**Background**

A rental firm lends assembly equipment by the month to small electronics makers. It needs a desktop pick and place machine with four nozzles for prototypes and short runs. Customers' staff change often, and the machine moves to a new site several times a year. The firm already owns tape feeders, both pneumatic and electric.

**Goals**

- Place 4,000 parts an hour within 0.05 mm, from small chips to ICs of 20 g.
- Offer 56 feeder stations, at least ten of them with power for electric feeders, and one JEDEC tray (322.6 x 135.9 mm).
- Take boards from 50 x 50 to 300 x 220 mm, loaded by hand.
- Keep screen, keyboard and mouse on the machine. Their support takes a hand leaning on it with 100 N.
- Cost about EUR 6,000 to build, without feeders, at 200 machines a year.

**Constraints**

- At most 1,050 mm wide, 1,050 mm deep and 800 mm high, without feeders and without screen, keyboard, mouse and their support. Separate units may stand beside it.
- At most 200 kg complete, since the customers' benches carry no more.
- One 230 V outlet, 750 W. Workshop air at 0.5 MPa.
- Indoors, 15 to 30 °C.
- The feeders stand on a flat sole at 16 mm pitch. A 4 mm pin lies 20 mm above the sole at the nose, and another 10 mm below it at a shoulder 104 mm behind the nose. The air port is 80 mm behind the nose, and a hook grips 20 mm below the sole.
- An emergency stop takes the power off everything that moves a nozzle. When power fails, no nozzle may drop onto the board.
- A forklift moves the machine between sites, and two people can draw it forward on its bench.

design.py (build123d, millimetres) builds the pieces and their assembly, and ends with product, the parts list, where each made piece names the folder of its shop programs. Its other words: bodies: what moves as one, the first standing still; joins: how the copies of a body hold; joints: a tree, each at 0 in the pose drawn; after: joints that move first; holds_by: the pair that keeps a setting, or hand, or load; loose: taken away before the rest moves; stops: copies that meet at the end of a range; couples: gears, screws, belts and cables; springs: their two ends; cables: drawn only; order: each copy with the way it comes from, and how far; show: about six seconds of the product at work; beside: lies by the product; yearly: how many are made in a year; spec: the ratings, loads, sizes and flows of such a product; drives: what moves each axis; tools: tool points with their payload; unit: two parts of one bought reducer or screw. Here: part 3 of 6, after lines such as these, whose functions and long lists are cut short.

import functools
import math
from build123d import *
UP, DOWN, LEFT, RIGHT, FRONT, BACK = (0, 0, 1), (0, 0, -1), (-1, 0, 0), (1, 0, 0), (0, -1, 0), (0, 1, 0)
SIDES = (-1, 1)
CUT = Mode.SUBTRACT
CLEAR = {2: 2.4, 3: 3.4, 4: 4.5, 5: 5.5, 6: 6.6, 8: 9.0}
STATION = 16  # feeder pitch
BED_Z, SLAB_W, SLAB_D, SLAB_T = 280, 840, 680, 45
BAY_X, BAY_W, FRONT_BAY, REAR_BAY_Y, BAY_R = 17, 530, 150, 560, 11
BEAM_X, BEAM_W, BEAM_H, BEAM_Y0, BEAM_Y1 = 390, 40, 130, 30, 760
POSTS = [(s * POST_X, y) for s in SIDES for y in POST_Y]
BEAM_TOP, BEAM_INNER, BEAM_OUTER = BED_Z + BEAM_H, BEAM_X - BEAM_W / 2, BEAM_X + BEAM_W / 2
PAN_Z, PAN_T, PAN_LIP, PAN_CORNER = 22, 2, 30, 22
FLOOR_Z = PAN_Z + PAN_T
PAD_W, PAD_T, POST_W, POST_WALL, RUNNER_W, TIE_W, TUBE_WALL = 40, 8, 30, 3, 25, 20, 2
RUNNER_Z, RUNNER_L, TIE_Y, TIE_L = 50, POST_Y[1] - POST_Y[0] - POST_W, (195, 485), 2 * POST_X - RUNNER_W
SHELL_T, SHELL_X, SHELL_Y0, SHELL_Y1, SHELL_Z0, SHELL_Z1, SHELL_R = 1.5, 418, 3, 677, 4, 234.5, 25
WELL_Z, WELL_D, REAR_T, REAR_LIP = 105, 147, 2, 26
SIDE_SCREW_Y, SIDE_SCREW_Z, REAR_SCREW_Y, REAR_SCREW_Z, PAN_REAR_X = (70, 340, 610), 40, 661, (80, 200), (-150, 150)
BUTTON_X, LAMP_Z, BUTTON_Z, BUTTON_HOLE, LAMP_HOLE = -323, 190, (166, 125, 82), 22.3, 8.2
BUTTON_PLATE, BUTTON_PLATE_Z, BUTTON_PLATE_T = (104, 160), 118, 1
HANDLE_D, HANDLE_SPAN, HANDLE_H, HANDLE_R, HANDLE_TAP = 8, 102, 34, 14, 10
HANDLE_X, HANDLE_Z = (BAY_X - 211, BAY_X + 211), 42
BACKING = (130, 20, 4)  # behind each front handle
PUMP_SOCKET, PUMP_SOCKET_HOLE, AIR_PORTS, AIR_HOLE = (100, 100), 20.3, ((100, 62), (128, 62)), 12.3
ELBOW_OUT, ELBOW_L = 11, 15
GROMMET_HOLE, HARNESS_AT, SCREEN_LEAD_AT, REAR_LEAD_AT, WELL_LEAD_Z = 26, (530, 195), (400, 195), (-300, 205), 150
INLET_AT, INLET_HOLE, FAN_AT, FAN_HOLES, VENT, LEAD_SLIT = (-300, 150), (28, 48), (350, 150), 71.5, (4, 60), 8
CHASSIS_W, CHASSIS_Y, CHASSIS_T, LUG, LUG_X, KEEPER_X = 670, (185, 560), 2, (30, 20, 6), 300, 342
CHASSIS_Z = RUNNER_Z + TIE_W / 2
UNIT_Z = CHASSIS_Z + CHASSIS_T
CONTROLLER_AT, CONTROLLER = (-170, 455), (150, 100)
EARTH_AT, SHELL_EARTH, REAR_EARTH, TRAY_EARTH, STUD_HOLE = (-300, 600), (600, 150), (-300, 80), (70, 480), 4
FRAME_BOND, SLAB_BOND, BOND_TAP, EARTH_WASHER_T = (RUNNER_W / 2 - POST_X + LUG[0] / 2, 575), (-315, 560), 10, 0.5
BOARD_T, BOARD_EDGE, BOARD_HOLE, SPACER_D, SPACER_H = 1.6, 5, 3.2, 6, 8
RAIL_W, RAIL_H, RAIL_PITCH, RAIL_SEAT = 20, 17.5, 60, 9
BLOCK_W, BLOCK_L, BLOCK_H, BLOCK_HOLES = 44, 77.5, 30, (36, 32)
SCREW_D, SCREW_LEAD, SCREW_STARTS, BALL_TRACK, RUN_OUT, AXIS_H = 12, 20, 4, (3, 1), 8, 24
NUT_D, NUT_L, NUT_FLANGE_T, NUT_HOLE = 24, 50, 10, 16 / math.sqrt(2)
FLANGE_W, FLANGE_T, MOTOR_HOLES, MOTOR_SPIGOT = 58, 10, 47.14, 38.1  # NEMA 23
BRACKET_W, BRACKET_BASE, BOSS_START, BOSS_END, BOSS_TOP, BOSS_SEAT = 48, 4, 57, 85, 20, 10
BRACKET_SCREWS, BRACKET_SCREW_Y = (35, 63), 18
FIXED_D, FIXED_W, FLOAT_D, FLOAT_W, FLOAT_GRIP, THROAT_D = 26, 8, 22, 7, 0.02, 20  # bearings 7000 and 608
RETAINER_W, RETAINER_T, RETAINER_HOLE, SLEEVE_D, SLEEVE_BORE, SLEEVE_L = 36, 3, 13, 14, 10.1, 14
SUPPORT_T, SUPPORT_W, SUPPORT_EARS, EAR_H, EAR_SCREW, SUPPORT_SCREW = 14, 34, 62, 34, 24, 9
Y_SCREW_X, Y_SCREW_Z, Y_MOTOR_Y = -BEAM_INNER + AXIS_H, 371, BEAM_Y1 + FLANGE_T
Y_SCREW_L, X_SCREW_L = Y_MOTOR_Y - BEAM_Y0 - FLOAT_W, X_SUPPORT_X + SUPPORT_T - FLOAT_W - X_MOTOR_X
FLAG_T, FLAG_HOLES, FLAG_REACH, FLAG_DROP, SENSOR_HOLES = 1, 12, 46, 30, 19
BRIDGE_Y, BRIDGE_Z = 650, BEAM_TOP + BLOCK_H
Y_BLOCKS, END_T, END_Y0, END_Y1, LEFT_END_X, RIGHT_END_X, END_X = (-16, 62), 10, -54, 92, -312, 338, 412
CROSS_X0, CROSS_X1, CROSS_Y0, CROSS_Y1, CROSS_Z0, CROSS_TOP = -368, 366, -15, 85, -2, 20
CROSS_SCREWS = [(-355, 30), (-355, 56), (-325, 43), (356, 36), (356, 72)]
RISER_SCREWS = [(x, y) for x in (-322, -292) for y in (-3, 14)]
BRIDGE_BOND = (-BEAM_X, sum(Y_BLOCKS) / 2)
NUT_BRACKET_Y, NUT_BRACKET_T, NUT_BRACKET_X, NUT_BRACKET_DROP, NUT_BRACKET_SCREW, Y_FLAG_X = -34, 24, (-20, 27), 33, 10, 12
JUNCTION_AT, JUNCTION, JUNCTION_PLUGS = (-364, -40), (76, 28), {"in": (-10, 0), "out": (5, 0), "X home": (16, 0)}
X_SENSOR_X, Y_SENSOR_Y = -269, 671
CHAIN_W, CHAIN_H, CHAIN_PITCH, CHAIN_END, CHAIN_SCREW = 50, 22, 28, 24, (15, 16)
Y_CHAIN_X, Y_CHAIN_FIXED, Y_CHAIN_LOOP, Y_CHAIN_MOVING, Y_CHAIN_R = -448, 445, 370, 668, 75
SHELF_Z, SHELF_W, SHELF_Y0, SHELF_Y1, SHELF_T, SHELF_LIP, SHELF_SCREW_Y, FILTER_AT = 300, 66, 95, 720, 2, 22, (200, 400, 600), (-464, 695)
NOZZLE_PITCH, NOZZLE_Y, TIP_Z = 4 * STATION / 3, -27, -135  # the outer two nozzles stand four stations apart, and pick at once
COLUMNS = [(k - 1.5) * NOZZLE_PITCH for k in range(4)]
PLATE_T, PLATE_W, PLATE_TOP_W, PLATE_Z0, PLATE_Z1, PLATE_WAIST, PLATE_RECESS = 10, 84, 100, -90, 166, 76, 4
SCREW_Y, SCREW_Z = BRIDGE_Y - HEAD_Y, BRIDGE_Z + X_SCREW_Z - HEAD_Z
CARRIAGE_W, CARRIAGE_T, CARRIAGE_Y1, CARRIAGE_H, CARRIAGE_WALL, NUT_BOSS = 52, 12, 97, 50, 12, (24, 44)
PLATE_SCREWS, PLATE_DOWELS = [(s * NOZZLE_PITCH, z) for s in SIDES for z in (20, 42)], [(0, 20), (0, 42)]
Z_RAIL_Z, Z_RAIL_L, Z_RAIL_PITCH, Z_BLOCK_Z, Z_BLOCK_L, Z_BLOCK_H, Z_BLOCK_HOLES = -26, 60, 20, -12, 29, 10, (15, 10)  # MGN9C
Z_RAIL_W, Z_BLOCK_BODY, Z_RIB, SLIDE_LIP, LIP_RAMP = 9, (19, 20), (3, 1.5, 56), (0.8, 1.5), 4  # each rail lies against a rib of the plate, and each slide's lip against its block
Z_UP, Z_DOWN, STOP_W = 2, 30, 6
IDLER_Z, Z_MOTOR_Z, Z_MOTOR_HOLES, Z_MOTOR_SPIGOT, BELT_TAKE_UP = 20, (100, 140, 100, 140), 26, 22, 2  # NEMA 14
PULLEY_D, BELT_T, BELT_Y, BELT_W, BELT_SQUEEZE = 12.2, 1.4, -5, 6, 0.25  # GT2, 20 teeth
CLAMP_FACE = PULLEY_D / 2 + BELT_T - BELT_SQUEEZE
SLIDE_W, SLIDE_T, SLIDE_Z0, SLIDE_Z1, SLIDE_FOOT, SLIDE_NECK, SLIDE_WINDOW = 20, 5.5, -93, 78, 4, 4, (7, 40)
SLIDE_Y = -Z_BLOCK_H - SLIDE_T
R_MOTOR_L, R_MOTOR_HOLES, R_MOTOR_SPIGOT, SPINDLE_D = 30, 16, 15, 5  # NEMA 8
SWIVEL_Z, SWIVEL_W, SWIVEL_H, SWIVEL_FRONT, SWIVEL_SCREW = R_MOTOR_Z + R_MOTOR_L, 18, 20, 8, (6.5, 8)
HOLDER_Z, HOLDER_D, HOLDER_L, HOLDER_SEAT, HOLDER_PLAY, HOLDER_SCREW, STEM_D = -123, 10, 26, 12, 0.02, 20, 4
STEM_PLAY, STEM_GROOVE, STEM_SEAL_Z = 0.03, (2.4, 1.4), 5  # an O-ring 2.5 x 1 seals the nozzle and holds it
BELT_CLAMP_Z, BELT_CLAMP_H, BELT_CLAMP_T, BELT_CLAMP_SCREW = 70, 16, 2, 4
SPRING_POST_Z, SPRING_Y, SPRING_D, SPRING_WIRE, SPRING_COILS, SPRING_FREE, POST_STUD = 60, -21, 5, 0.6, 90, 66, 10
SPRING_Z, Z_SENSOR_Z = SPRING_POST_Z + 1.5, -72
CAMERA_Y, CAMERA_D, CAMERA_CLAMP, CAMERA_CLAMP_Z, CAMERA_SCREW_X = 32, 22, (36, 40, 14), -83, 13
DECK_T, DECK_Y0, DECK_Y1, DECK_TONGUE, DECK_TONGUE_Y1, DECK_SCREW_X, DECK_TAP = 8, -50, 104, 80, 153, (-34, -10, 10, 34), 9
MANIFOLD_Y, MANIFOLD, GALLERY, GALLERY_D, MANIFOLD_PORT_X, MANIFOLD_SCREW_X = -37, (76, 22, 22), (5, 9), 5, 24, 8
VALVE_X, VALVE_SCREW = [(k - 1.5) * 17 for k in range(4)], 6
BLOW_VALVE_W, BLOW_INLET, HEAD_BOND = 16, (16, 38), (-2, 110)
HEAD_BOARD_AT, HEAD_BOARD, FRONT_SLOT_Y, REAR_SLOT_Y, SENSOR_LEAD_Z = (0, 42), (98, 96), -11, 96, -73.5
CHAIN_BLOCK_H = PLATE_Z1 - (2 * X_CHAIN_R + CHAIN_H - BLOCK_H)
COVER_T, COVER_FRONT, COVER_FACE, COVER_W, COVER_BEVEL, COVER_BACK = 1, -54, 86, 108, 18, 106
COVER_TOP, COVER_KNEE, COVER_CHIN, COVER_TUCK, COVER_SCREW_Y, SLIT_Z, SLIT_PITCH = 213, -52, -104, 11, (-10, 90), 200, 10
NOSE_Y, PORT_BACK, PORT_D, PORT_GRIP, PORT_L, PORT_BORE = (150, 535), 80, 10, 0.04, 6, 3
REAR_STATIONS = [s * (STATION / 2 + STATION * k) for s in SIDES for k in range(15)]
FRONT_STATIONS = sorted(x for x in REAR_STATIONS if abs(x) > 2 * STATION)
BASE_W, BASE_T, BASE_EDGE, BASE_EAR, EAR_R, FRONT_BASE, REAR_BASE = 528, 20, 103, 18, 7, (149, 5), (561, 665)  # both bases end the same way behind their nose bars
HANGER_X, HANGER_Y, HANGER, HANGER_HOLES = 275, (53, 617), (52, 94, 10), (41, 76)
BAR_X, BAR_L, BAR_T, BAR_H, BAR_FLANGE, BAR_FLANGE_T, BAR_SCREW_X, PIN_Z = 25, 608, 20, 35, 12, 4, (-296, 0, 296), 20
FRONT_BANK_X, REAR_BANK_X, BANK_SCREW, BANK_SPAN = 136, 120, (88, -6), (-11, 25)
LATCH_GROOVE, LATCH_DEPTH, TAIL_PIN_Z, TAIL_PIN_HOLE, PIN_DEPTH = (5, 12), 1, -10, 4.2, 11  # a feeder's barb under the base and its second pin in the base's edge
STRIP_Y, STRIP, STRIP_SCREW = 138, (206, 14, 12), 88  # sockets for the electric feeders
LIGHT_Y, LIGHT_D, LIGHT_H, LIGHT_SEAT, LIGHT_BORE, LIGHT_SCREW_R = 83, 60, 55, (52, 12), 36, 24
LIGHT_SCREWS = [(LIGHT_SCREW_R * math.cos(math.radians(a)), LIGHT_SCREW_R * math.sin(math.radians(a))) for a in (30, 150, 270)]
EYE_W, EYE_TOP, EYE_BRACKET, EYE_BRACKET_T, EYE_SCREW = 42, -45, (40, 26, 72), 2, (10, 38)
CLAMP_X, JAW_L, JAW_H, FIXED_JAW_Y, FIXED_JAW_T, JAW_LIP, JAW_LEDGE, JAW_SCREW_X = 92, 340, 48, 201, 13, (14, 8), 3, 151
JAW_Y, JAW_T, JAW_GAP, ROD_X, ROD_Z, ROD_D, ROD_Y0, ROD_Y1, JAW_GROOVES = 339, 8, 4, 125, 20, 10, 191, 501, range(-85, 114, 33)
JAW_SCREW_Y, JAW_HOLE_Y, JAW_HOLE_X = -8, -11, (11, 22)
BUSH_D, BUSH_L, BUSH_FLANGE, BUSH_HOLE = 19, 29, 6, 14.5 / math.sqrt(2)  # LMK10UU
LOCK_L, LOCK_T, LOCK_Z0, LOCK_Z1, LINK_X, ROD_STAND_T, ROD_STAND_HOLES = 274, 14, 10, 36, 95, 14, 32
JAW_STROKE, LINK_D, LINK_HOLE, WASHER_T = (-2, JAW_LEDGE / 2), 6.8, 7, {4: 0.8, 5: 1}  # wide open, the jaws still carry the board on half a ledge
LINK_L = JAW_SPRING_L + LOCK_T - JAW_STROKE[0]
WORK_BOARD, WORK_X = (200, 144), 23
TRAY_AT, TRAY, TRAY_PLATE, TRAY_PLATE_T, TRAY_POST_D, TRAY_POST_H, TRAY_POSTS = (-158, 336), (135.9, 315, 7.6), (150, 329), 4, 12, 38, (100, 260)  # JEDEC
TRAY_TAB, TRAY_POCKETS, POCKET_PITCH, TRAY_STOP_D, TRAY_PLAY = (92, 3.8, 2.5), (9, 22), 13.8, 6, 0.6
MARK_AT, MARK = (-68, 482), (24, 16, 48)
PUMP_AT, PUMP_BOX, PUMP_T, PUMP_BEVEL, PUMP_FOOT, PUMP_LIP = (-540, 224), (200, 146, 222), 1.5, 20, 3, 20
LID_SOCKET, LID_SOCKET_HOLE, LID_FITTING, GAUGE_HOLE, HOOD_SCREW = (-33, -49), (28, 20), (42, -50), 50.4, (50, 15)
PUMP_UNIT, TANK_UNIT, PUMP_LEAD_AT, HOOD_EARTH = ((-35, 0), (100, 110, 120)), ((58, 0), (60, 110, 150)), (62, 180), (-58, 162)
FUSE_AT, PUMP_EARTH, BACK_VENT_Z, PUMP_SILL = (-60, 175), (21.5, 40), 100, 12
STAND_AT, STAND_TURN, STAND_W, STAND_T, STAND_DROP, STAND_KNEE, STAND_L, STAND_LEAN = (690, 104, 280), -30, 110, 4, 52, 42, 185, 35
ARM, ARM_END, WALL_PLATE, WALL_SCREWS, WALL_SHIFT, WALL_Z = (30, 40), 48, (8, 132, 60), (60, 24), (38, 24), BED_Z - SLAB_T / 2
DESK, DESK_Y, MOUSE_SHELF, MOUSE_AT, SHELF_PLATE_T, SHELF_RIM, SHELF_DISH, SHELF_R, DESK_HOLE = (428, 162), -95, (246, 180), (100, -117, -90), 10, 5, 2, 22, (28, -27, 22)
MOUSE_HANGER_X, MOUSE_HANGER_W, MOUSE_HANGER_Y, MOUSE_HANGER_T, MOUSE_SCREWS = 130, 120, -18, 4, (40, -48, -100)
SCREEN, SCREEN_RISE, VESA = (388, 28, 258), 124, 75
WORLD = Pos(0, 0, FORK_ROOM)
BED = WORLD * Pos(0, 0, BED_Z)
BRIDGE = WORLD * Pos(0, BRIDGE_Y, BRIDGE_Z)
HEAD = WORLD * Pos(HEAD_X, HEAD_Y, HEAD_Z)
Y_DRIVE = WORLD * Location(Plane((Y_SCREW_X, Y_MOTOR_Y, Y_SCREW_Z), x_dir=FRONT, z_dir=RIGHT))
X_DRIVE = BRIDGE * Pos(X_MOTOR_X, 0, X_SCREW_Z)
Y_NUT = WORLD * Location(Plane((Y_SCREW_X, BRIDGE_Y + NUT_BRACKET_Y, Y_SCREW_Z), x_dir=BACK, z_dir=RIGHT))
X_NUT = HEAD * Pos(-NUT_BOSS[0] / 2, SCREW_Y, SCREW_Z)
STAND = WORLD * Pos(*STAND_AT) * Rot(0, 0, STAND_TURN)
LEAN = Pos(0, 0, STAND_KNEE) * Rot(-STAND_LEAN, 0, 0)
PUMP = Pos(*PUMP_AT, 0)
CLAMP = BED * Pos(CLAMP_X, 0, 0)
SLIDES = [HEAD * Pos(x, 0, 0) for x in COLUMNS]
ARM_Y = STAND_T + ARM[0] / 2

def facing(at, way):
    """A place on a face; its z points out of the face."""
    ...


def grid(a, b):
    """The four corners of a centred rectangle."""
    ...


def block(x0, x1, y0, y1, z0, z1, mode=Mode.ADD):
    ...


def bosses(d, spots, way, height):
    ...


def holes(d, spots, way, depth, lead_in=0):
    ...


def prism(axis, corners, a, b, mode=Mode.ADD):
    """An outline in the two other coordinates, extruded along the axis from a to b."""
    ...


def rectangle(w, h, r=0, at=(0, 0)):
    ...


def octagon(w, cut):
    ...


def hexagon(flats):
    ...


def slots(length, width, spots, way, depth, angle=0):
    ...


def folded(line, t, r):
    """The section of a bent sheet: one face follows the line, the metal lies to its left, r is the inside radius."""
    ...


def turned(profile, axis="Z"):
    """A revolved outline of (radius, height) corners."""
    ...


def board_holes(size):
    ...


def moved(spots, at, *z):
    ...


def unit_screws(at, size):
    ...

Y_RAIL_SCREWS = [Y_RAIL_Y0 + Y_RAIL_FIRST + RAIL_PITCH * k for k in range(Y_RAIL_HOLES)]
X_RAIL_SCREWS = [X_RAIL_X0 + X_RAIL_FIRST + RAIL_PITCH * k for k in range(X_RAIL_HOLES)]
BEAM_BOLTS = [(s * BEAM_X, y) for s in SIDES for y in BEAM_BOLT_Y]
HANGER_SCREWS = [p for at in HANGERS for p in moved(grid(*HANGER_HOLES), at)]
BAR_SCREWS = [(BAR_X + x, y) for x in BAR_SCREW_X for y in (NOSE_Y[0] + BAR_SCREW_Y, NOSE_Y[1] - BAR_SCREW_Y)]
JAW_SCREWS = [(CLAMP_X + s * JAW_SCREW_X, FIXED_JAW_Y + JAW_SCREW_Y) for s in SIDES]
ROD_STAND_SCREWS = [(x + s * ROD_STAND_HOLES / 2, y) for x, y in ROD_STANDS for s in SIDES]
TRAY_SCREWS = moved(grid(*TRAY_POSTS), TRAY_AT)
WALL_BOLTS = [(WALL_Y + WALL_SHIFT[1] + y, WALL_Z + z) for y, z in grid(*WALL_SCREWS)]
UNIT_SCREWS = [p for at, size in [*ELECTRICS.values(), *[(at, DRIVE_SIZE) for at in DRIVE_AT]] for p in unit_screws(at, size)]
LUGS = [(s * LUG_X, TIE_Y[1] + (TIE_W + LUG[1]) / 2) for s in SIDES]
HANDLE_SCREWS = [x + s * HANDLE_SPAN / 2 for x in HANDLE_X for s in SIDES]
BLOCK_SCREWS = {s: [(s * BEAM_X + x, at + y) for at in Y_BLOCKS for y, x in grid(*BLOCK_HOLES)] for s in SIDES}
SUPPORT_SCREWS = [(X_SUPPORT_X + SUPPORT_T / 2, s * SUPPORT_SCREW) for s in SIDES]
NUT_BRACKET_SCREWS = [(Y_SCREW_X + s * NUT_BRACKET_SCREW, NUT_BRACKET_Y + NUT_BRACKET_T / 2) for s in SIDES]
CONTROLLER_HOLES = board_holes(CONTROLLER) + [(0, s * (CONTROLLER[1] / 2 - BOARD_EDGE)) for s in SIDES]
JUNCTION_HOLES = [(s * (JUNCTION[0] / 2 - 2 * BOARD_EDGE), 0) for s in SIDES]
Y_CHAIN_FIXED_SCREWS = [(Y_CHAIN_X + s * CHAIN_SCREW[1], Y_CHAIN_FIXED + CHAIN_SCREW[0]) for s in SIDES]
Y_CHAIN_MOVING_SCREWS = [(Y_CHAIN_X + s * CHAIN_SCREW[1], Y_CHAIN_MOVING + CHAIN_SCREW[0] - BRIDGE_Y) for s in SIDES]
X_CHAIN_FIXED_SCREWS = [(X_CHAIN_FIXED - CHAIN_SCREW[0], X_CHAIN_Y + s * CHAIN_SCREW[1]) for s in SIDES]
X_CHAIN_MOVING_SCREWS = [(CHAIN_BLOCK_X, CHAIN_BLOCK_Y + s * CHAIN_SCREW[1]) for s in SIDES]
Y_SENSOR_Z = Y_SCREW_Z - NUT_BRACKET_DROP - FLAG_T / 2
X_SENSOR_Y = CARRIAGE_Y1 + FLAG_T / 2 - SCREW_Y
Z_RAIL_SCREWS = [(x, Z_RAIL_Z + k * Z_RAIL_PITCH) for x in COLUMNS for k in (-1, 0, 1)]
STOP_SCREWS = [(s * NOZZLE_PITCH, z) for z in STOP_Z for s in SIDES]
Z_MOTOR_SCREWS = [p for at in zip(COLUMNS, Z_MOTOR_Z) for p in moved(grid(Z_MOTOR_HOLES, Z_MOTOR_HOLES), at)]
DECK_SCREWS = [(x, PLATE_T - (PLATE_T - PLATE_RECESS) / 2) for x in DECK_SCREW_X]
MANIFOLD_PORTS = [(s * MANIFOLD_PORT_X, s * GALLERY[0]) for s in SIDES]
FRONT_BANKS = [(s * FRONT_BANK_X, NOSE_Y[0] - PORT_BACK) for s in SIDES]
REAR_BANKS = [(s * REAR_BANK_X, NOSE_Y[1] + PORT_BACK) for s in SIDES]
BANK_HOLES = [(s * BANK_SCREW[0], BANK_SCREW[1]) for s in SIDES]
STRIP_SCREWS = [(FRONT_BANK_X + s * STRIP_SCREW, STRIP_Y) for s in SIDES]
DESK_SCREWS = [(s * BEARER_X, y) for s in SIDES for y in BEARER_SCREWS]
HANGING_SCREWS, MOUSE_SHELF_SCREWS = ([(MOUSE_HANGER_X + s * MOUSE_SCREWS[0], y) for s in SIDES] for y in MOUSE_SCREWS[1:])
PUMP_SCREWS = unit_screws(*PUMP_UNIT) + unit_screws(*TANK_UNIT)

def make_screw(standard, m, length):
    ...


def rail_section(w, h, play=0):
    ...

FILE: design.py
def make_chain(straight, radius, back, hung):
    """An energy chain from its fixed end: straight to the loop, round it, and back to the moving end."""
    h, w, arc = CHAIN_H / 2, CHAIN_W / 2, math.pi * radius
    count = round((straight + arc + back) / CHAIN_PITCH)

    def pivot(k):
        run = k * (straight + arc + back) / count - straight
        turn = min(max(run, 0), arc) / radius
        return Vector(straight + min(run, 0) - max(run - arc, 0) + radius * math.sin(turn), 0, h + radius * (1 - math.cos(turn)))

    pivots = [pivot(k) for k in range(count + 1)]
    links = [Plane((a + b) / 2, x_dir=b - a, z_dir=(b - a).cross(Vector(BACK))) for a, b in zip(pivots, pivots[1:])]
    pitch, last = (straight + arc + back) / count, pivots[-1]
    with BuildPart() as chain:
        with Locations(*links):
            with Locations((0, -w + 2.7, 0), (0, w - 2.7, 0)):
                Box(pitch - 3, 3.4, CHAIN_H - 0.4)
            with Locations((0, 0, h - 1.5), (0, 0, 1.5 - h)):
                Box(20, CHAIN_W - 4, 3)
        for s in SIDES:
            bosses(CHAIN_H - 1, [(p.X, s * (w - 5), p.Z) for p in pivots], (0, s, 0), 5)
            holes(7, [(p.X, s * w, p.Z) for p in pivots], (0, s, 0), 0.8)
        for x, z, plate in ((0, 0, 0), (last.X, 2 * radius, CHAIN_H - 3 if hung else 0)):
            block(x - CHAIN_END, x - 6, 0.5 - w, w - 0.5, z + plate, z + plate + 3)
            for s in SIDES:
                block(x - CHAIN_END, x - 6, s * (w - 4), s * (w - 0.5), z, z + CHAIN_H)
            holes(CLEAR[4], [(x - CHAIN_SCREW[0], s * CHAIN_SCREW[1], z + plate) for s in SIDES], DOWN, 3)
    return chain.part


# ---------------------------------------------------------------- bought parts of the head

def make_z_rail():
    with BuildPart() as rail:
        prism("X", rail_section(Z_RAIL_W, 6.5), -Z_RAIL_L / 2, Z_RAIL_L / 2)
        holes(3.5, [(k * Z_RAIL_PITCH, 0, 6.5) for k in (-1, 0, 1)], UP, 6.5)
        holes(6, [(k * Z_RAIL_PITCH, 0, 6.5) for k in (-1, 0, 1)], UP, 3.5)
    return rail.part


def make_z_block():
    with BuildPart() as runner:
        prism("Z", rectangle(*Z_BLOCK_BODY), 2, Z_BLOCK_H)
        block(-Z_BLOCK_L / 2, Z_BLOCK_L / 2, -9.8, 9.8, 2.2, Z_BLOCK_H - 0.3)
        prism("X", rail_section(Z_RAIL_W, 6.5, 0.02), -Z_BLOCK_L, Z_BLOCK_L, CUT)
        holes(3, [(x, y, Z_BLOCK_H) for y, x in grid(*Z_BLOCK_HOLES)], UP, 3)
    return runner.part


def make_stepper(w, length, spigot, square, m, depth):
    """The face is at z = 0, the case below it."""
    with BuildPart() as motor:
        prism("Z", octagon(w - 0.3, 0.16 * w), -length, 0)
        prism("Z", octagon(w, 0.07 * w), -0.25 * length, 0)
        prism("Z", octagon(w, 0.07 * w), -length, -0.75 * length)
        bosses(spigot, [(0, 0, 0)], UP, 1.5)
        holes(m, moved(grid(square, square), (0, 0), 0), UP, depth)
        holes(SPINDLE_D + 0.06, [(0, 0, 1.5)], UP, length + 1.5)
    return motor.part


def belt_teeth():
    with PolarLocations(PULLEY_D / 2 - 0.15, 20):
        Cylinder(0.6, 7, mode=CUT)


def make_pulley():
    r = PULLEY_D / 2
    with BuildPart() as pulley:
        turned([(2.51, -4), (8, -4), (8, -3.5), (r, -3.5), (r, 3.5), (8, 3.5), (8, 11), (2.51, 11)])
        belt_teeth()
        holes(3, [(0, -8, 7.5)], FRONT, 8)
    return pulley.part


def make_idler():
    r = PULLEY_D / 2
    with BuildPart() as idler:
        turned([(2.53, -4), (8, -4), (8, -3.5), (r, -3.5), (r, 3.5), (8, 3.5), (8, 4), (2.53, 4)])
        belt_teeth()
    return idler.part


def make_idler_hub():
    with BuildPart() as hub:
        turned([(1.6, -5), (3.2, -5), (3.2, -4.1), (2.5, -4.1), (2.5, 4.1), (3.2, 4.1), (3.2, 4.5), (1.6, 4.5)])
    return hub.part


def make_belt(span):
    with BuildPart() as belt:
        with BuildSketch(Plane.XY.offset(-BELT_W / 2)), Locations((0, span / 2)):
            SlotCenterToCenter(span, PULLEY_D + 2 * BELT_T, rotation=90)
            SlotCenterToCenter(span, PULLEY_D, rotation=90, mode=CUT)
        extrude(amount=BELT_W)
    return belt.part


def make_nozzle(tip, mouth):
    seat, stem, root = HOLDER_Z - TIP_Z, (STEM_D - STEM_PLAY) / 2, STEM_GROOVE[0] / 2
    low, high = (seat + STEM_SEAL_Z + s * STEM_GROOVE[1] / 2 for s in SIDES)
    with BuildPart() as nozzle:
        turned([(mouth / 2, 0), (tip / 2, 0), (2, 4), (3.5, 4), (3.5, 5.2), (1.8, 5.6), (1.8, seat - 2), (3.5, seat - 2), (3.5, seat), (stem, seat),
                (stem, low), (root, low), (root, high), (stem, high), (stem, seat + 9), (1.6, seat + 10), (0.6, seat + 10), (0.6, 4)])
    return nozzle.part


def make_push_fitting(tube):
    r = tube / 2
    with BuildPart() as fitting:
        turned([(1.2, -4), (2.5, -4), (2.5, 0), (4, 0), (4, 3), (r + 2.5, 3), (r + 2.5, 13), (r + 1, 13), (r + 1, 14), (r + 2.2, 14), (r + 2.2, 15), (r + 0.05, 15), (r + 0.05, 4), (1.2, 4)])
    return fitting.part


def make_spring_post():
    with BuildPart() as post:
        turned([(0, -4.5), (1.5, -4.5), (1.5, POST_STUD - 1), (2.5, POST_STUD - 1), (2.5, POST_STUD), (0, POST_STUD)])
        prism("Z", hexagon(4.5), 0, 2)
    return post.part


def make_z_sensor():
    with BuildPart() as sensor:
        block(-5, 5, -5, 0, -6, 7.5)
        block(-2, 2, -7, 0, -5, -1)
        holes(CLEAR[3], [(0, -5, 4)], FRONT, 5)
    return sensor.part


def make_nozzle_valve():
    with BuildPart() as valve:
        block(-8.2, 8.2, -9, 9, -4, 0)
        block(-3.9, 3.9, -10, 10, -34, -4)
        bosses(6, [(0, 0, -34)], DOWN, 5)
        holes(4.1, [(0, 0, -39)], DOWN, 8)
        holes(1.5, [(0, s * GALLERY[0], 0) for s in SIDES], UP, 4)
        holes(CLEAR[2], [(s * VALVE_SCREW, 0, 0) for s in SIDES], UP, 4)
    return valve.part


def make_blow_valve():
    """A banjo valve on the blow-off gallery's port; at rest it shuts its inlet and vents the gallery."""
    reach, high = BLOW_INLET
    with BuildPart() as valve:
        turned([(1.2, -4), (2.5, -4), (2.5, 0), (4.5, 0), (4.5, DECK_T + 1), (1.2, DECK_T + 1)])
        prism("Z", rectangle(BLOW_VALVE_W, BLOW_VALVE_W, 2), DECK_T + 1, high + 5.5)
        bosses(10, [(0, 0, high)], BACK, reach)
        holes(6.1, [(0, reach, high)], BACK, 11)
    return valve.part


def make_head_camera():
    with BuildPart() as camera:
        turned([(0, -28), (6, -28), (9, -33), (15, -33), (15, -23), (CAMERA_D / 2, -23), (CAMERA_D / 2, 32, 2), (0, 32)])
    return camera.part


# ---------------------------------------------------------------- bought electrics and air parts

def make_unit(size, ribs=0):
    """A cased unit with two tapped holes in its underside."""
    length, width, high = size
    with BuildPart() as unit:
        prism("Z", rectangle(length, width, 2), 0, high)
        if ribs:
            block(-length / 2, 12 - length / 2, 6 - width / 2, width / 2 - 6, high / 2, high, CUT)  # terminal row
            slots(width / 2, 3, [(8 * (k - ribs / 2), 0, high) for k in range(ribs)], UP, 1, 90)
        holes(4, [(x, y, 0) for x, y in unit_screws((0, 0), size)], DOWN, 8)
    return unit.part


def make_pump():
    length, width, high = PUMP_UNIT[1]
    with BuildPart() as pump:
        prism("Z", rectangle(length, width, 8), 0, 12)
        bosses(80, [(0, -width / 2, 50)], BACK, width)
        prism("Z", rectangle(70, 50, 8, (0, -25)), 60, high)
        holes(4, [(x, y, 0) for x, y in unit_screws((0, 0), PUMP_UNIT[1])], DOWN, 8)
    return pump.part


def make_tank():
    length, width, high = TANK_UNIT[1]
    with BuildPart() as tank:
        prism("Z", rectangle(length, width, 5), 0, 10)
        turned([(0, 10), (length / 2, 10), (length / 2, high, 20), (0, high)])
        holes(4, [(x, y, 0) for x, y in unit_screws((0, 0), TANK_UNIT[1])], DOWN, 8)
    return tank.part


def make_panel_part(front, d, behind, bore=0):
    """A round part with a threaded neck; the panel's face is at z = 0."""
    with BuildPart() as part:
        turned([(bore / 2, -behind), (d / 2, -behind), (d / 2, 0), *front, (bore / 2, front[-1][1])])
    return part.part


def make_elbow_union():
    with BuildPart() as union:
        add(make_panel_part([(8, 0), (8, 3), (5.5, 3), (5.5, 17, 2), (3, 17)], 12, 16))
        with Locations(Plane((0, 0, ELBOW_OUT), z_dir=(1, -1, 0))):
            Cylinder(5, ELBOW_L, align=(Align.CENTER, Align.CENTER, Align.MIN))
            Cylinder(3.05, ELBOW_L, align=(Align.CENTER, Align.CENTER, Align.MIN), mode=CUT)
        holes(6.1, [(0, 0, -16)], DOWN, 16 + ELBOW_OUT)
    return union.part


def snap_body(w, h, deep, panel):
    block(-w / 2 + 0.1, w / 2 - 0.1, -h / 2 + 0.4, h / 2 - 0.4, -deep, 0)
    for s in SIDES:
        prism("Y", [(s * (w / 2 - 0.1), -panel), (s * (w / 2 + 0.5), -panel), (s * (w / 2 - 0.1), -panel - 5)], -3, 3)
        block(s * (w / 2 - 1.1), s * (w / 2 - 2.3), -h / 2, h / 2, -deep + 2, -0.5, CUT)


def make_mains_inlet():
    with BuildPart() as inlet:
        prism("Z", rectangle(INLET_HOLE[0] + 4, INLET_HOLE[1] + 4, 2), 0, 2)
        snap_body(*INLET_HOLE, 40, REAR_T)
        prism("Z", rectangle(22, 16, 2, (0, -12)), -12, 2, CUT)
        block(-9, 9, 8, 20, 2, 5)
    return inlet.part


def make_pump_inlet():
    with BuildPart() as inlet:
        prism("Z", [(-25, -4, 3), (-13, -12, 3), (13, -12, 3), (25, -4, 3), (25, 4, 3), (13, 12, 3), (-13, 12, 3), (-25, 4, 3)], 0, 3)
        snap_body(*LID_SOCKET_HOLE, 24, PUMP_T)
        prism("Z", rectangle(22, 16, 2), -12, 3, CUT)
        for x in (-7, 0, 7):
            block(x - 1, x + 1, -2, 2, -12, 0)
    return inlet.part


def make_fan():
    with BuildPart() as fan:
        prism("Z", rectangle(80, 80, 4), 0, 25)
        holes(76, [(0, 0, 0)], DOWN, 25)
        bosses(32, [(0, 0, 2)], UP, 21)
        with Locations((0, 0, 12.5)), PolarLocations(26.5, 7):
            Box(24, 22, 1.2, rotation=(40, 0, 0))
        holes(4, moved(grid(FAN_HOLES, FAN_HOLES), (0, 0), 0), DOWN, 10)
    return fan.part


def make_valve_bank(count):
    with BuildPart() as bank:
        block(1 - count * STATION / 2, count * STATION / 2 - 1, *BANK_SPAN, -10, 0)
        with Locations((0, BANK_SPAN[1] - 13, -24)), GridLocations(STATION, 0, count, 1):
            Box(12, 26, 28)
        holes(PORT_BORE, [(STATION * (k - (count - 1) / 2), 0, 0) for k in range(count)], UP, 6)
        holes(CLEAR[4], moved(BANK_HOLES, (0, 0), 0), UP, 10)
    return bank.part


def make_socket_strip():
    with BuildPart() as strip:
        prism("Z", rectangle(*STRIP[:2], 2), -STRIP[2], 0)
        holes(6, [(STATION * k, 0, -STRIP[2]) for k in range(-6, 7)], DOWN, 4)
        holes(CLEAR[4], [(s * STRIP_SCREW, 0, 0) for s in SIDES], UP, STRIP[2])
    return strip.part


def make_ring_light():
    with BuildPart() as light:
        turned([(19, 0), (LIGHT_SEAT[0] / 2 - 0.1, 0), (LIGHT_SEAT[0] / 2 - 0.1, 9), (24.5, 9), (19, 2)])
        with Locations((0, 0, 5.5)), PolarLocations(22, 24):
            Cylinder(1.5, 3, rotation=(0, -52, 0))
    return light.part


def make_up_camera():
    with BuildPart() as camera:
        block(-EYE_W / 2, EYE_W / 2, -EYE_W / 2, EYE_W / 2, -30, 0)
        turned([(0, 0), (14, 0), (14, 22), (15, 22), (15, 37), (12, 37), (10, 34), (0, 34)])
        holes(3, [(s * EYE_SCREW[0], EYE_W / 2, -15) for s in SIDES], BACK, 6)
    return camera.part


def make_computer():
    w, deep, h = SCREEN
    with BuildPart() as computer:
        prism("Y", rectangle(w, h, 12), -deep, -12)
        prism("Y", rectangle(w - 80, h - 60, 15), -12, 0)
        prism("Y", rectangle(w - 3.6, h - 3.6, 10.2), -deep, 1.5 - deep, CUT)
        holes(4, [(x, 0, z) for x, z in grid(VESA, VESA)], BACK, 8)
    return computer.part


def make_screen_glass():
    w, deep, h = SCREEN
    with BuildPart() as glass:
        prism("Y", rectangle(w - 6, h - 6, 9), -deep, 1.5 - deep)
        prism("Y", rectangle(344, 202, at=(0, 2)), -deep, 0.3 - deep, CUT)
    return glass.part


# ---------------------------------------------------------------- bought clamp parts, the work and the feeders

def make_rod_stand():
    with BuildPart() as stand:
        prism("Y", [(-21, 0), (21, 0), (21, 6), (9, 6), (9, 33), (-9, 33), (-9, 6), (-21, 6)], -ROD_STAND_T / 2, ROD_STAND_T / 2)
        holes(ROD_D, [(0, -ROD_STAND_T / 2, ROD_Z)], FRONT, ROD_STAND_T)
        block(-0.75, 0.75, -ROD_STAND_T, ROD_STAND_T, ROD_Z, 33, CUT)
        bosses(4, [(-9, 0, 29)], RIGHT, 18)
        bosses(7, [(9, 0, 29)], RIGHT, 2)
        holes(CLEAR[5], [(s * ROD_STAND_HOLES / 2, 0, 6) for s in SIDES], UP, 6)
    return stand.part


def make_ball_bush():
    with BuildPart() as bush:
        prism("Z", rectangle(30, 30, 4), 0, BUSH_FLANGE)
        bosses(BUSH_D, [(0, 0, 0)], DOWN, BUSH_L - BUSH_FLANGE)
        holes(ROD_D + 0.04, [(0, 0, BUSH_FLANGE)], UP, BUSH_L)
        holes(CLEAR[4], moved(grid(2 * BUSH_HOLE, 2 * BUSH_HOLE), (0, 0), 0), DOWN, BUSH_FLANGE)
    return bush.part

def make_thumb_screw():
    with BuildPart() as screw:
        turned([(0, 0), (1.6, 0), (2, 0.4), (2, 16), (6, 16), (6, 22, 1), (0, 22)])
        with Locations((0, 0, 19)), PolarLocations(6.2, 14):
            Cylinder(0.6, 6, mode=CUT)
    return screw.part


def make_tray_stop():
    r = TRAY_STOP_D / 2
    with BuildPart() as stop:
        turned([(0, -TRAY_PLATE_T), (1.5, -TRAY_PLATE_T), (1.5, 0), (r, 0), (r, 2.5), (1.6, 6), (0, 6)])
        prism("Z", hexagon(2), 4, 6, CUT)
    return stop.part


def make_work_board():
    with BuildPart() as board:
        prism("Z", rectangle(*WORK_BOARD), 0, BOARD_T)
    return board.part


def make_ic_tray():
    w, length, high = TRAY
    with BuildPart() as tray:
        prism("Z", [(-w / 2, -length / 2 + 3), (-w / 2 + 3, -length / 2), *rectangle(w, length, 2)[1:]], 0, high)
        for s, z in zip(SIDES, (TRAY_TAB[2], 0)):
            block(-TRAY_TAB[0] / 2, TRAY_TAB[0] / 2, s * length / 2, s * (length / 2 + TRAY_TAB[1]), z, z + TRAY_TAB[2])
        with BuildSketch(Plane.XY.offset(high)), GridLocations(POCKET_PITCH, POCKET_PITCH, *TRAY_POCKETS):
            Rectangle(10.5, 10.5)
        extrude(amount=-3, mode=CUT)
    return tray.part


# A feeder's origin is where its nose meets the bar, on the base plate; it reaches toward -y
THROAT_Y, BARB_Y = -BASE_EDGE - 1, LATCH_GROOVE[0] - BASE_EDGE
HOOK_Y = BARB_Y - 35
FEEDER_NOSE = [(-168, -46), (HOOK_Y, -BASE_T - 1.5), (BARB_Y + 5, -BASE_T - 1.5), (BARB_Y + 5, -BASE_T - 0.4), (BARB_Y + 1, 0.7 - BASE_T), (BARB_Y, 0.7 - BASE_T), (BARB_Y, -BASE_T), (HOOK_Y, -BASE_T), (HOOK_Y, 1 - BASE_T),
               (THROAT_Y, 1 - BASE_T), (THROAT_Y, 0), (-4, 0), (0, 1), (0, BAR_H + 0.5), (13, BAR_H + 0.5), (13, 42), (-2, 50)]


def feeder_nose():
    bosses(4, [(0, 0, PIN_Z), (0, THROAT_Y, TAIL_PIN_Z)], BACK, 8)
    holes(PORT_BORE, [(0, -PORT_BACK, 0)], DOWN, 5)
    block(-2.5, 2.5, -3, 13, 44, 51, CUT)
    for y, z, d in ((-30, 27, 34), (-95, 24, 10), (-135, 30, 8)):  # index wheel and link pivots
        bosses(d, [(-6, y, z)], LEFT, 1.2)


def tape_guide(end):
    block(-7, 7, end, -6, 50, 55)
    block(-3, 3, -26, -14, 52, 55, CUT)  # pick window


def make_air_feeder():
    with BuildPart() as feeder:
        prism("X", FEEDER_NOSE + [(-168, 50), (-182, 28), (-254, 28), (-275, 66), (-283, 66), (-264, 36), (-264, -36), (-240, -52)], -6, 6)
        feeder_nose()
        tape_guide(-160)
        for y in (-48, -84, -120):
            block(-5, 1, y - 16, y, 51, 55, CUT)
            block(2, 6, y - 22, y - 6, 55, 58)
        prism("X", [(-170, 20), (-170, 62, 8), (-232, 92, 10), (-264, 50), (-250, 20)], -7.4, -5.9)  # cheek of the take-up spool
        bosses(8, [(-6, -222, 76)], RIGHT, 12)
        bosses(8, [(-4, -279, 72)], RIGHT, 8)
        block(-2, 2, -281, -277, 60, 70)
    return feeder.part


def make_feeder_spool():
    with BuildPart() as spool:
        turned([(4, -5.8), (45, -5.8), (46, -4.8), (45, -3.7), (26, -3.7), (26, 4.8), (45, 4.8), (46, 5.9), (45, 7), (4, 7)], "X")
    return spool.part


def reel_holder(tall, roof, chute, low):
    prism("X", tall, -7.4, -6.4)
    prism("X", folded(roof, 1, 1), -7.4, 7.4)
    prism("X", folded(chute, 1, 1), -7.4, 7.4)
    prism("X", low, 6.4, 7.4)


def make_air_reel_holder():
    with BuildPart() as holder:
        reel_holder([(-264, 36), (-283, 66), (-420, 107), (-430, 56, 40), (-430, -8, 20), (-384, -100), (-418, -137.9), (-411, -141), (-264, -36)], [(-283, 66), (-420, 107)],
                    [(-476, -75), (-431, -132), (-411, -141), (-264, -36)], [(-476, -75), (-422, -6, 10), (-340, -30, 10), (-334, -86), (-411, -141), (-431, -132)])
        bosses(6, [(-7, -398, -40)], RIGHT, 4)
    return holder.part


def make_electric_feeder():
    with BuildPart() as feeder:
        prism("X", FEEDER_NOSE + [(-173, 50), (-182, 36), (-220, 36), (-220, 100), (-299, 100), (-306, 70), (-379, 54), (-388, 69), (-397, 69), (-410, -30), (-388, -50), (-353, -56), (-339, -66), (-281, -67)], -6, 6)
        feeder_nose()
        prism("X", [(-222, 98), (-297, 98), (-304, 66), (-378, 50), (-386, -46), (-340, -62), (-282, -62), (-222, -50)], -7.2, 7.2)  # gear case
        holes(5, [(-7.2, y, z) for y, z in ((-255, 72), (-345, -24), (-372, 30), (-376, -20))], LEFT, 1)
    return feeder.part


def make_tape_guide():
    with BuildPart() as guide:
        tape_guide(-173)
        block(-1.5, 1.5, -92, -58, 52, 55, CUT)
        block(-5, 5, -40, -36, 52, 55, CUT)
    return guide.part


def make_feeder_keypad():
    with BuildPart() as keypad:
        block(-7, 7, -299, -220, 100, 104)
        for y in (-230, -246, -262, -278):
            block(-4, 4, y - 10, y, 104, 104.5)
    return keypad.part


def make_feeder_handle():
    with BuildPart() as handle:
        prism("X", [(-299, 100), (-312, 111, 6), (-414, 114, 3), (-414, 105, 3), (-398, 104), (-396, 69), (-388, 69), (-386, 102, 5), (-316, 100, 5), (-301.8, 88)], -5, 5)
    return handle.part


def make_electric_reel_holder():
    with BuildPart() as holder:
        reel_holder([(-397, 69), (-428, 76), (-539, 104), (-556, 47, 60), (-563, -5, 20), (-530, -70), (-570, -109.5), (-563, -113), (-410, -30)], [(-397, 69), (-539, 104)],
                    [(-605, -65), (-579, -105), (-563, -113), (-410, -30)], [(-605, -65), (-569, 3, 10), (-480, -20, 10), (-474, -64.7), (-563, -113), (-579, -105)])
    return holder.part


# ---------------------------------------------------------------- screws: standard, size, length, places
# Cap screws are class 12.9. All screws on the drives, the bridge and the head are set with medium thread lock; gallery plugs, fittings and the holders' set screws with thread sealant.

def on(frame, spots, way):
    return [frame * facing(p, way) for p in spots]


DRIVES = Y_DRIVE, X_DRIVE
STAND_ARM = STAND * Pos(0, ARM_Y, WALL_Z - STAND_AT[2])
DECK_TOP, MANIFOLD_Z, BASE_UNDER = PLATE_Z1 + DECK_T, PLATE_Z1 - MANIFOLD[2], -BASE_T
BANKS = [BED * Pos(BAY_X + x, y, BASE_UNDER) * Rot(0, 0, turn) for banks, turn in ((FRONT_BANKS, 0), (REAR_BANKS, 180)) for x, y in banks]
EYE = BED * Pos(BAY_X, LIGHT_Y, BASE_UNDER)
PULLEYS = [HEAD * facing((x, BELT_Y, z), FRONT) for x, z in zip(COLUMNS, Z_MOTOR_Z)]
IDLERS = [HEAD * facing((x, BELT_Y, IDLER_Z), FRONT) for x in COLUMNS]
Y_FLAG = WORLD * Location(Plane((Y_SCREW_X + Y_FLAG_X, BRIDGE_Y + NUT_BRACKET_Y + (NUT_BRACKET_T - FLAG_HOLES) / 2, Y_SCREW_Z - NUT_BRACKET_DROP), x_dir=BACK, z_dir=DOWN))
X_FLAG = HEAD * Location(Plane((FLAG_HOLES, CARRIAGE_Y1, CARRIAGE_T / 2), x_dir=LEFT, z_dir=BACK))
Y_SENSOR = WORLD * Location(Plane((-BEAM_INNER, Y_SENSOR_Y, Y_SENSOR_Z), x_dir=BACK, z_dir=RIGHT))
X_SENSOR = BRIDGE * Pos(X_SENSOR_X, X_SENSOR_Y, CROSS_TOP)
Y_SUPPORT, X_SUPPORT = Y_DRIVE * Pos(Y_SCREW_L + FLOAT_W - SUPPORT_T, 0, 0), X_DRIVE * Pos(X_SCREW_L + FLOAT_W - SUPPORT_T, 0, 0)
LINKS = on(CLAMP, [(s * LINK_X, JAW_Y + JAW_T, ROD_Z) for s in SIDES], BACK)
BOND_LUG = WORLD * Pos(*FRAME_BOND, RUNNER_Z - LUG[2])
BONDS = [BOND_LUG * Pos(0, 0, LUG[2]), BED * facing((*SLAB_BOND, -SLAB_T), DOWN), BRIDGE * Pos(*BRIDGE_BOND, END_T), HEAD * facing((*HEAD_BOND, PLATE_Z1), DOWN)]
CAP, BUTTON, SUNK, GRUB = "ISO4762", "ISO7380", "ISO10642", "ISO4026"
BOARD_TOP = SPACER_H + BOARD_T

SCREWS = {
    "Unit screw": (BUTTON, 4, 8, on(WORLD, moved(UNIT_SCREWS, (0, 0), CHASSIS_Z), DOWN)),
    "Controller screw": (CAP, 3, 6, on(WORLD, moved(CONTROLLER_HOLES, CONTROLLER_AT, UNIT_Z + BOARD_TOP), UP)),
    "Lug screw": (BUTTON, 4, 8, on(WORLD, moved(LUGS, (0, 0), UNIT_Z), UP)),
    "Bond screw": (BUTTON, 4, 8, [p * Pos(0, 0, EARTH_WASHER_T) for p in BONDS]),
    "Shell screw": (BUTTON, 4, 8, [WORLD * facing((s * SHELL_X, y, z), (s, 0, 0)) for s in SIDES for y, z in [(y, SIDE_SCREW_Z) for y in SIDE_SCREW_Y] + [(REAR_SCREW_Y, z) for z in REAR_SCREW_Z]]
                    + on(WORLD, [(x, SHELL_Y1, SIDE_SCREW_Z) for x in PAN_REAR_X], BACK)),
    "Handle screw": (CAP, 4, 16, on(WORLD, [(x, SHELL_Y0 + SHELL_T + PAN_T + BACKING[2], HANDLE_Z) for x in HANDLE_SCREWS], BACK)),
    "Fan screw": (BUTTON, 4, 10, on(WORLD, [(x, SHELL_Y1, z) for x, z in moved(grid(FAN_HOLES, FAN_HOLES), FAN_AT)], BACK)),
    "Beam bolt": (CAP, 8, 60, on(BED, moved(BEAM_BOLTS, (0, 0), -SLAB_T), DOWN)),
    "Slab bolt": (CAP, 8, 55, on(BED, moved(POSTS, (0, 0), 2), UP)),
    "Y rail screw": (CAP, 5, 20, on(WORLD, [(s * BEAM_X, y, BEAM_TOP + RAIL_SEAT) for s in SIDES for y in Y_RAIL_SCREWS], UP)),
    "X rail screw": (CAP, 5, 20, on(BRIDGE, [(x, 0, CROSS_TOP + RAIL_SEAT) for x in X_RAIL_SCREWS], UP)),
    "Shelf screw": (BUTTON, 4, 10, on(WORLD, [(-BEAM_OUTER - SHELF_T, y, SHELF_Z + SHELF_LIP / 2 + 2) for y in SHELF_SCREW_Y], LEFT)),
    "Bracket screw": (CAP, 4, 12, [p for d in DRIVES for p in on(d, [(BRACKET_SCREWS[0], s * BRACKET_SCREW_Y, BRACKET_BASE - AXIS_H) for s in SIDES], UP)]),
    "Boss screw": (CAP, 4, 45, [p for d in DRIVES for p in on(d, [(BRACKET_SCREWS[1], s * BRACKET_SCREW_Y, BOSS_TOP - BOSS_SEAT) for s in SIDES], UP)]),
    "Retainer screw": (CAP, 3, 10, [p for d in DRIVES for p in on(d, [(BOSS_END + RETAINER_T, *q) for q in grid(2 * RETAINER_HOLE, 2 * RETAINER_HOLE)], RIGHT)]),
    "Motor screw": (CAP, 4, 12, [p for d in DRIVES for p in on(d, [(-5, *q) for q in grid(MOTOR_HOLES, MOTOR_HOLES)], LEFT)]),
    "Nut screw": (CAP, 4, 20, [p for n in (Y_NUT, X_NUT) for p in on(n, [(-NUT_FLANGE_T, *q) for q in grid(2 * NUT_HOLE, 2 * NUT_HOLE)], LEFT)]),
    "Flag screw": (BUTTON, 3, 6, [p for f in (Y_FLAG, X_FLAG) for p in on(f, [(0, 0, FLAG_T), (FLAG_HOLES, 0, FLAG_T)], UP)]),
    "Sensor screw": (BUTTON, 3, 10, [p for f in (Y_SENSOR, X_SENSOR) for p in on(f, [(s * SENSOR_HOLES / 2, 0, 3) for s in SIDES], UP)]),
    "Y support screw": (CAP, 4, 45, on(Y_SUPPORT, [(SUPPORT_T / 2, s * EAR_SCREW, EAR_H - AXIS_H) for s in SIDES], UP)),
    "Block screw": (CAP, 5, 16, on(BRIDGE, moved(BLOCK_SCREWS[-1] + BLOCK_SCREWS[1], (0, 0), END_T + WASHER_T[5]), UP)),
    "Bridge screw": (CAP, 5, 12, on(BRIDGE, moved(CROSS_SCREWS, (0, 0), CROSS_TOP - 5.5), UP)),
    "Riser screw": (CAP, 5, 30, on(BRIDGE, [(x, y, 0 if x < LEFT_END_X else CROSS_Z0) for x, y in RISER_SCREWS], DOWN)),
    "X support screw": (CAP, 5, 30, on(BRIDGE, moved(SUPPORT_SCREWS, (0, 0), 0), DOWN)),
    "Nut bracket screw": (CAP, 5, 16, on(BRIDGE, moved(NUT_BRACKET_SCREWS, (0, 0), END_T - 5.5), UP)),
    "Junction screw": (CAP, 3, 16, on(BRIDGE, moved(JUNCTION_HOLES, JUNCTION_AT, END_T + BOARD_TOP), UP)),
    "Shelf chain screw": (BUTTON, 4, 12, on(WORLD, moved(Y_CHAIN_FIXED_SCREWS, (0, 0), SHELF_Z + 3), UP)),
    "Bridge chain screw": (BUTTON, 4, 12, on(BRIDGE, moved(Y_CHAIN_MOVING_SCREWS, (0, 0), END_T + 3) + moved(X_CHAIN_FIXED_SCREWS, (0, 0), CROSS_TOP + 3), UP)),
    "Head chain screw": (BUTTON, 4, 25, on(HEAD, moved(X_CHAIN_MOVING_SCREWS, (0, 0), PLATE_Z1 - CHAIN_BLOCK_H - 3), DOWN)),
    "Carriage screw": (CAP, 5, 12, on(HEAD, moved(grid(*BLOCK_HOLES), (0, SCREW_Y), CARRIAGE_T - 5), UP)),
    "Head screw": (CAP, 4, 20, on(HEAD, [(x, PLATE_T + CARRIAGE_WALL, z) for x, z in PLATE_SCREWS], BACK)),
    "Z rail screw": (CAP, 3, 10, on(HEAD, [(x, -3, z) for x, z in Z_RAIL_SCREWS], FRONT)),
    "Stop screw": (CAP, 3, 12, on(HEAD, [(x, -STOP_W, z) for x, z in STOP_SCREWS], FRONT)),
    "Z motor screw": (CAP, 3, 10, on(HEAD, [(x, PLATE_RECESS, z) for x, z in Z_MOTOR_SCREWS], FRONT)),
    "Idler screw": (CAP, 3, 16, [p * Pos(0, 0, 4.5) for p in IDLERS]),
    "Z sensor screw": (CAP, 3, 12, on(HEAD, [(x, -5, Z_SENSOR_Z + 4) for x in COLUMNS], FRONT)),
    "Camera clamp screw": (CAP, 3, 16, on(HEAD, [(s * CAMERA_SCREW_X, 0, CAMERA_CLAMP_Z) for s in SIDES], FRONT)),
    "Camera set screw": (GRUB, 4, 6, on(HEAD, [(0, CAMERA_Y + CAMERA_D / 2 + 6, CAMERA_CLAMP_Z)], BACK)),
    "Deck screw": (CAP, 3, 12, on(HEAD, moved(DECK_SCREWS, (0, 0), DECK_TOP - 3.5), UP)),
    "Manifold screw": (CAP, 3, 10, on(HEAD, [(s * MANIFOLD_SCREW_X, MANIFOLD_Y, DECK_TOP - 3.5) for s in SIDES], UP)),
    "Gallery plug": (GRUB, 6, 6, [HEAD * facing((end * MANIFOLD[0] / 2, MANIFOLD_Y + s * GALLERY[0], MANIFOLD_Z + GALLERY[1]), (end, 0, 0)) for end in SIDES for s in SIDES]),
    "Valve screw": (CAP, 2, 8, on(HEAD, [(x + s * VALVE_SCREW, MANIFOLD_Y, MANIFOLD_Z - 4) for x in VALVE_X for s in SIDES], DOWN)),
    "Head board screw": (CAP, 3, 16, on(HEAD, moved(board_holes(HEAD_BOARD), HEAD_BOARD_AT, DECK_TOP + BOARD_TOP), UP)),
    "Cover screw": (BUTTON, 3, 6, [HEAD * facing((s * COVER_W / 2, y, PLATE_Z1 + DECK_T / 2), (s, 0, 0)) for s in SIDES for y in COVER_SCREW_Y]),
    "Slide screw": (CAP, 3, 8, [p for c in SLIDES for p in on(c, [(x, SLIDE_Y, Z_BLOCK_Z + z) for x, z in grid(*Z_BLOCK_HOLES)], FRONT)]),
    "R motor screw": (CAP, 2, 6, [p for c in SLIDES for p in on(c, moved(grid(R_MOTOR_HOLES, R_MOTOR_HOLES), (0, NOZZLE_Y), SLIDE_Z0), DOWN)]),
    "Swivel screw": (CAP, 2, 25, [p for c in SLIDES for p in on(c, [(s * SWIVEL_SCREW[0], NOZZLE_Y - SWIVEL_FRONT, SWIVEL_Z + SWIVEL_SCREW[1]) for s in SIDES], FRONT)]),
    "Belt clamp screw": (CAP, 2, 6, [p for c in SLIDES for p in on(c, [(CLAMP_FACE + BELT_CLAMP_T, SLIDE_Y + SLIDE_T / 2, BELT_CLAMP_Z + s * BELT_CLAMP_SCREW) for s in SIDES], RIGHT)]),
    "Pulley set screw": (GRUB, 3, 5, [p * facing((0, 2 + 5, 7.5), BACK) for p in PULLEYS]),
    "Holder set screw": (GRUB, 3, 3, [c * facing((0, NOZZLE_Y - 2 - 3, HOLDER_Z + HOLDER_SCREW), FRONT) for c in SLIDES]),
    "Hanger screw": (CAP, 5, 20, on(BED, moved(HANGER_SCREWS, (0, 0), HANGER[2]), UP)),
    "Nose bar screw": (CAP, 4, 16, on(BED, moved(BAR_SCREWS, (0, 0), BAR_FLANGE_T), UP)),
    "Bank screw": (CAP, 4, 16, [p for b in BANKS for p in on(b, moved(BANK_HOLES, (0, 0), -10), DOWN)]),
    "Strip screw": (CAP, 4, 20, on(BED, moved(STRIP_SCREWS, (BAY_X, 0), BASE_UNDER - STRIP[2]), DOWN)),
    "Light screw": (CAP, 3, 25, on(EYE, moved(LIGHT_SCREWS, (0, 0), 0), DOWN)),
    "Camera bracket screw": (CAP, 4, 10, on(EYE, [(s * EYE_SCREW[0], EYE_SCREW[1], -EYE_BRACKET_T) for s in SIDES], DOWN)),
    "Up camera screw": (CAP, 3, 6, on(EYE, [(s * EYE_SCREW[0], EYE_W / 2 + EYE_BRACKET_T, EYE_TOP - 15) for s in SIDES], BACK)),
    "Jaw screw": (CAP, 4, 50, on(BED, moved(JAW_SCREWS + [MARK_AT], (0, 0), JAW_H - 8), UP)),
    "Mark screw": (BUTTON, 4, 8, on(CLAMP, [(0, FIXED_JAW_Y + JAW_HOLE_Y + 1, JAW_H)], UP)),
    "Rod stand screw": (CAP, 5, 16, on(BED, moved(ROD_STAND_SCREWS, (0, 0), 6), UP)),
    "Bush screw": (BUTTON, 4, 12, on(CLAMP, [(s * ROD_X + t * BUSH_HOLE, JAW_Y - BUSH_FLANGE, ROD_Z + t * BUSH_HOLE) for s in SIDES for t in SIDES], FRONT)),
    "Link screw": (CAP, 4, 40, [link * Pos(0, 0, LINK_L + WASHER_T[4]) for link in LINKS]),
    "Tray screw": (SUNK, 4, 50, on(BED, moved(TRAY_SCREWS, (0, 0), TRAY_POST_H + TRAY_PLATE_T), UP)),
    "Pump screw": (BUTTON, 4, 8, on(PUMP, moved(PUMP_SCREWS, (0, 0), PUMP_FOOT), DOWN)),
    "Lid handle screw": (CAP, 4, 10, on(PUMP, [(s * HANDLE_SPAN / 2, 0, PUMP_BOX[2] - PUMP_T) for s in SIDES], DOWN)),
    "Hood screw": (BUTTON, 3, 6, [PUMP * facing((s * PUMP_BOX[0] / 2, k * HOOD_SCREW[0], HOOD_SCREW[1]), (s, 0, 0)) for s in SIDES for k in SIDES]),
    "Back screw": (BUTTON, 3, 6, on(PUMP, [(s * HOOD_SCREW[0], PUMP_BOX[1] / 2, HOOD_SCREW[1]) for s in SIDES], BACK)),
    "Stand bolt": (CAP, 6, 20, on(WORLD, [(SLAB_W / 2 + WALL_PLATE[0], y, z) for y, z in WALL_BOLTS], RIGHT)),
    "Desk screw": (BUTTON, 4, 6, on(STAND, moved(DESK_SCREWS, (0, 0), -TUBE_WALL), DOWN)),
    "Mouse shelf screw": (BUTTON, 4, 8, on(STAND, moved(HANGING_SCREWS, (0, 0), -MOUSE_HANGER_T) + moved(MOUSE_SHELF_SCREWS, (0, 0), MOUSE_AT[2] - MOUSE_HANGER_T), DOWN)),
    "VESA screw": (CAP, 4, 10, on(STAND * LEAN, [(x, STAND_T, SCREEN_RISE + z) for x, z in grid(VESA, VESA)], BACK)),
}


def fitted(name):
    return [place * make_screw(*SCREWS[name][:3]) for place in SCREWS[name][3]]


def at_each(places, piece):
    return [place * piece for place in places]


def along(frames, x):
    """Places on a ball screw's axis, with z along it."""
    return [frame * facing((x, 0, 0), RIGHT) for frame in frames]


def behind(screw, sheets):
    """The places of the nuts on the far side of the sheets that these screws clamp."""
    return [place * facing((0, 0, -sheets), DOWN) for place in SCREWS[screw][3]]


def through_shell(y, z):
    return WORLD * facing((-SHELL_X, y, z), LEFT)


HOUSING_NUTS = behind("Shell screw", SHELL_T + PAN_T)[:10] + behind("Shell screw", REAR_T + PAN_T)[10:]
PUMP_NUTS = behind("Hood screw", 2 * PUMP_T) + behind("Back screw", 2 * PUMP_T)
BUTTONS = [WORLD * facing((BUTTON_X, SHELL_Y0 - BUTTON_PLATE_T, z), FRONT) for z in (*BUTTON_Z, LAMP_Z)]
BEHIND_BUTTONS = Pos(0, 0, -BUTTON_PLATE_T - SHELL_T - 3)
LID = PUMP * Pos(0, 0, PUMP_BOX[2])
EARTHS = [(WORLD * Pos(*EARTH_AT, FLOOR_Z), PAN_T), (WORLD * facing((SHELL_T - SHELL_X, *SHELL_EARTH), RIGHT), SHELL_T), (WORLD * facing((REAR_EARTH[0], SHELL_Y1 - REAR_T, REAR_EARTH[1]), FRONT), REAR_T),
          (PUMP * facing((PUMP_BOX[0] / 2 - PUMP_T, *HOOD_EARTH), LEFT), PUMP_T), (PUMP * Pos(*PUMP_EARTH, PUMP_FOOT + PUMP_T), PUMP_T), (WORLD * Pos(*TRAY_EARTH, UNIT_Z), CHASSIS_T)]
FUSE = PUMP * facing((FUSE_AT[0], PUMP_BOX[1] / 2, FUSE_AT[1]), BACK)
AIR_UNIONS = [through_shell(*at) for at in AIR_PORTS] + [LID * Pos(*LID_FITTING, 0)]
WELLS = [WORLD * Pos(BAY_X, SHELL_Y0 + SHELL_T, WELL_Z), WORLD * Pos(BAY_X, SHELL_Y1 - REAR_T, WELL_Z) * Rot(0, 0, 180)]
GROMMETS = [w * facing((0, WELL_D, WELL_LEAD_Z - WELL_Z), BACK) for w in WELLS] + [through_shell(*HARNESS_AT), WORLD * facing((SHELL_X, *SCREEN_LEAD_AT), RIGHT), WORLD * facing((REAR_LEAD_AT[0], SHELL_Y1, REAR_LEAD_AT[1]), BACK), WORLD * Pos(Y_CHAIN_X, HARNESS_AT[0], SHELF_Z),
            PUMP * facing((PUMP_LEAD_AT[0], PUMP_BOX[1] / 2, PUMP_LEAD_AT[1]), BACK)]
FLOATS = [Y_DRIVE * Pos(Y_SCREW_L, 0, 0), X_DRIVE * Pos(X_SCREW_L, 0, 0)]
FIXED_BEARINGS = [p for d in DRIVES for k in (2, 1) for p in along([d], BOSS_END - k * FIXED_W)]
FEEDERS = [BED * Pos(BAY_X + x, NOSE_Y[0], 0) for x in FRONT_STATIONS]
AIR_FEEDERS, ELECTRIC_FEEDERS = FEEDERS[:13], FEEDERS[13:]
UPRIGHT = Location(Plane((0, 0, 0), x_dir=UP, z_dir=FRONT))
FRONT_PORTS = [(BAY_X + x, NOSE_Y[0] - PORT_BACK) for x in FRONT_STATIONS]
REAR_PORTS = [(BAY_X + x, NOSE_Y[1] + PORT_BACK) for x in REAR_STATIONS]
SPACERS = moved(JUNCTION_HOLES, JUNCTION_AT, END_T), moved(board_holes(HEAD_BOARD), HEAD_BOARD_AT, DECK_TOP)

VACUUM_PORT, BLOW_PORT = on(HEAD, moved(MANIFOLD_PORTS, (0, MANIFOLD_Y), PLATE_Z1), UP)
IC_SPINDLE = 1  # the second from the left, which reaches every tray pocket and every station
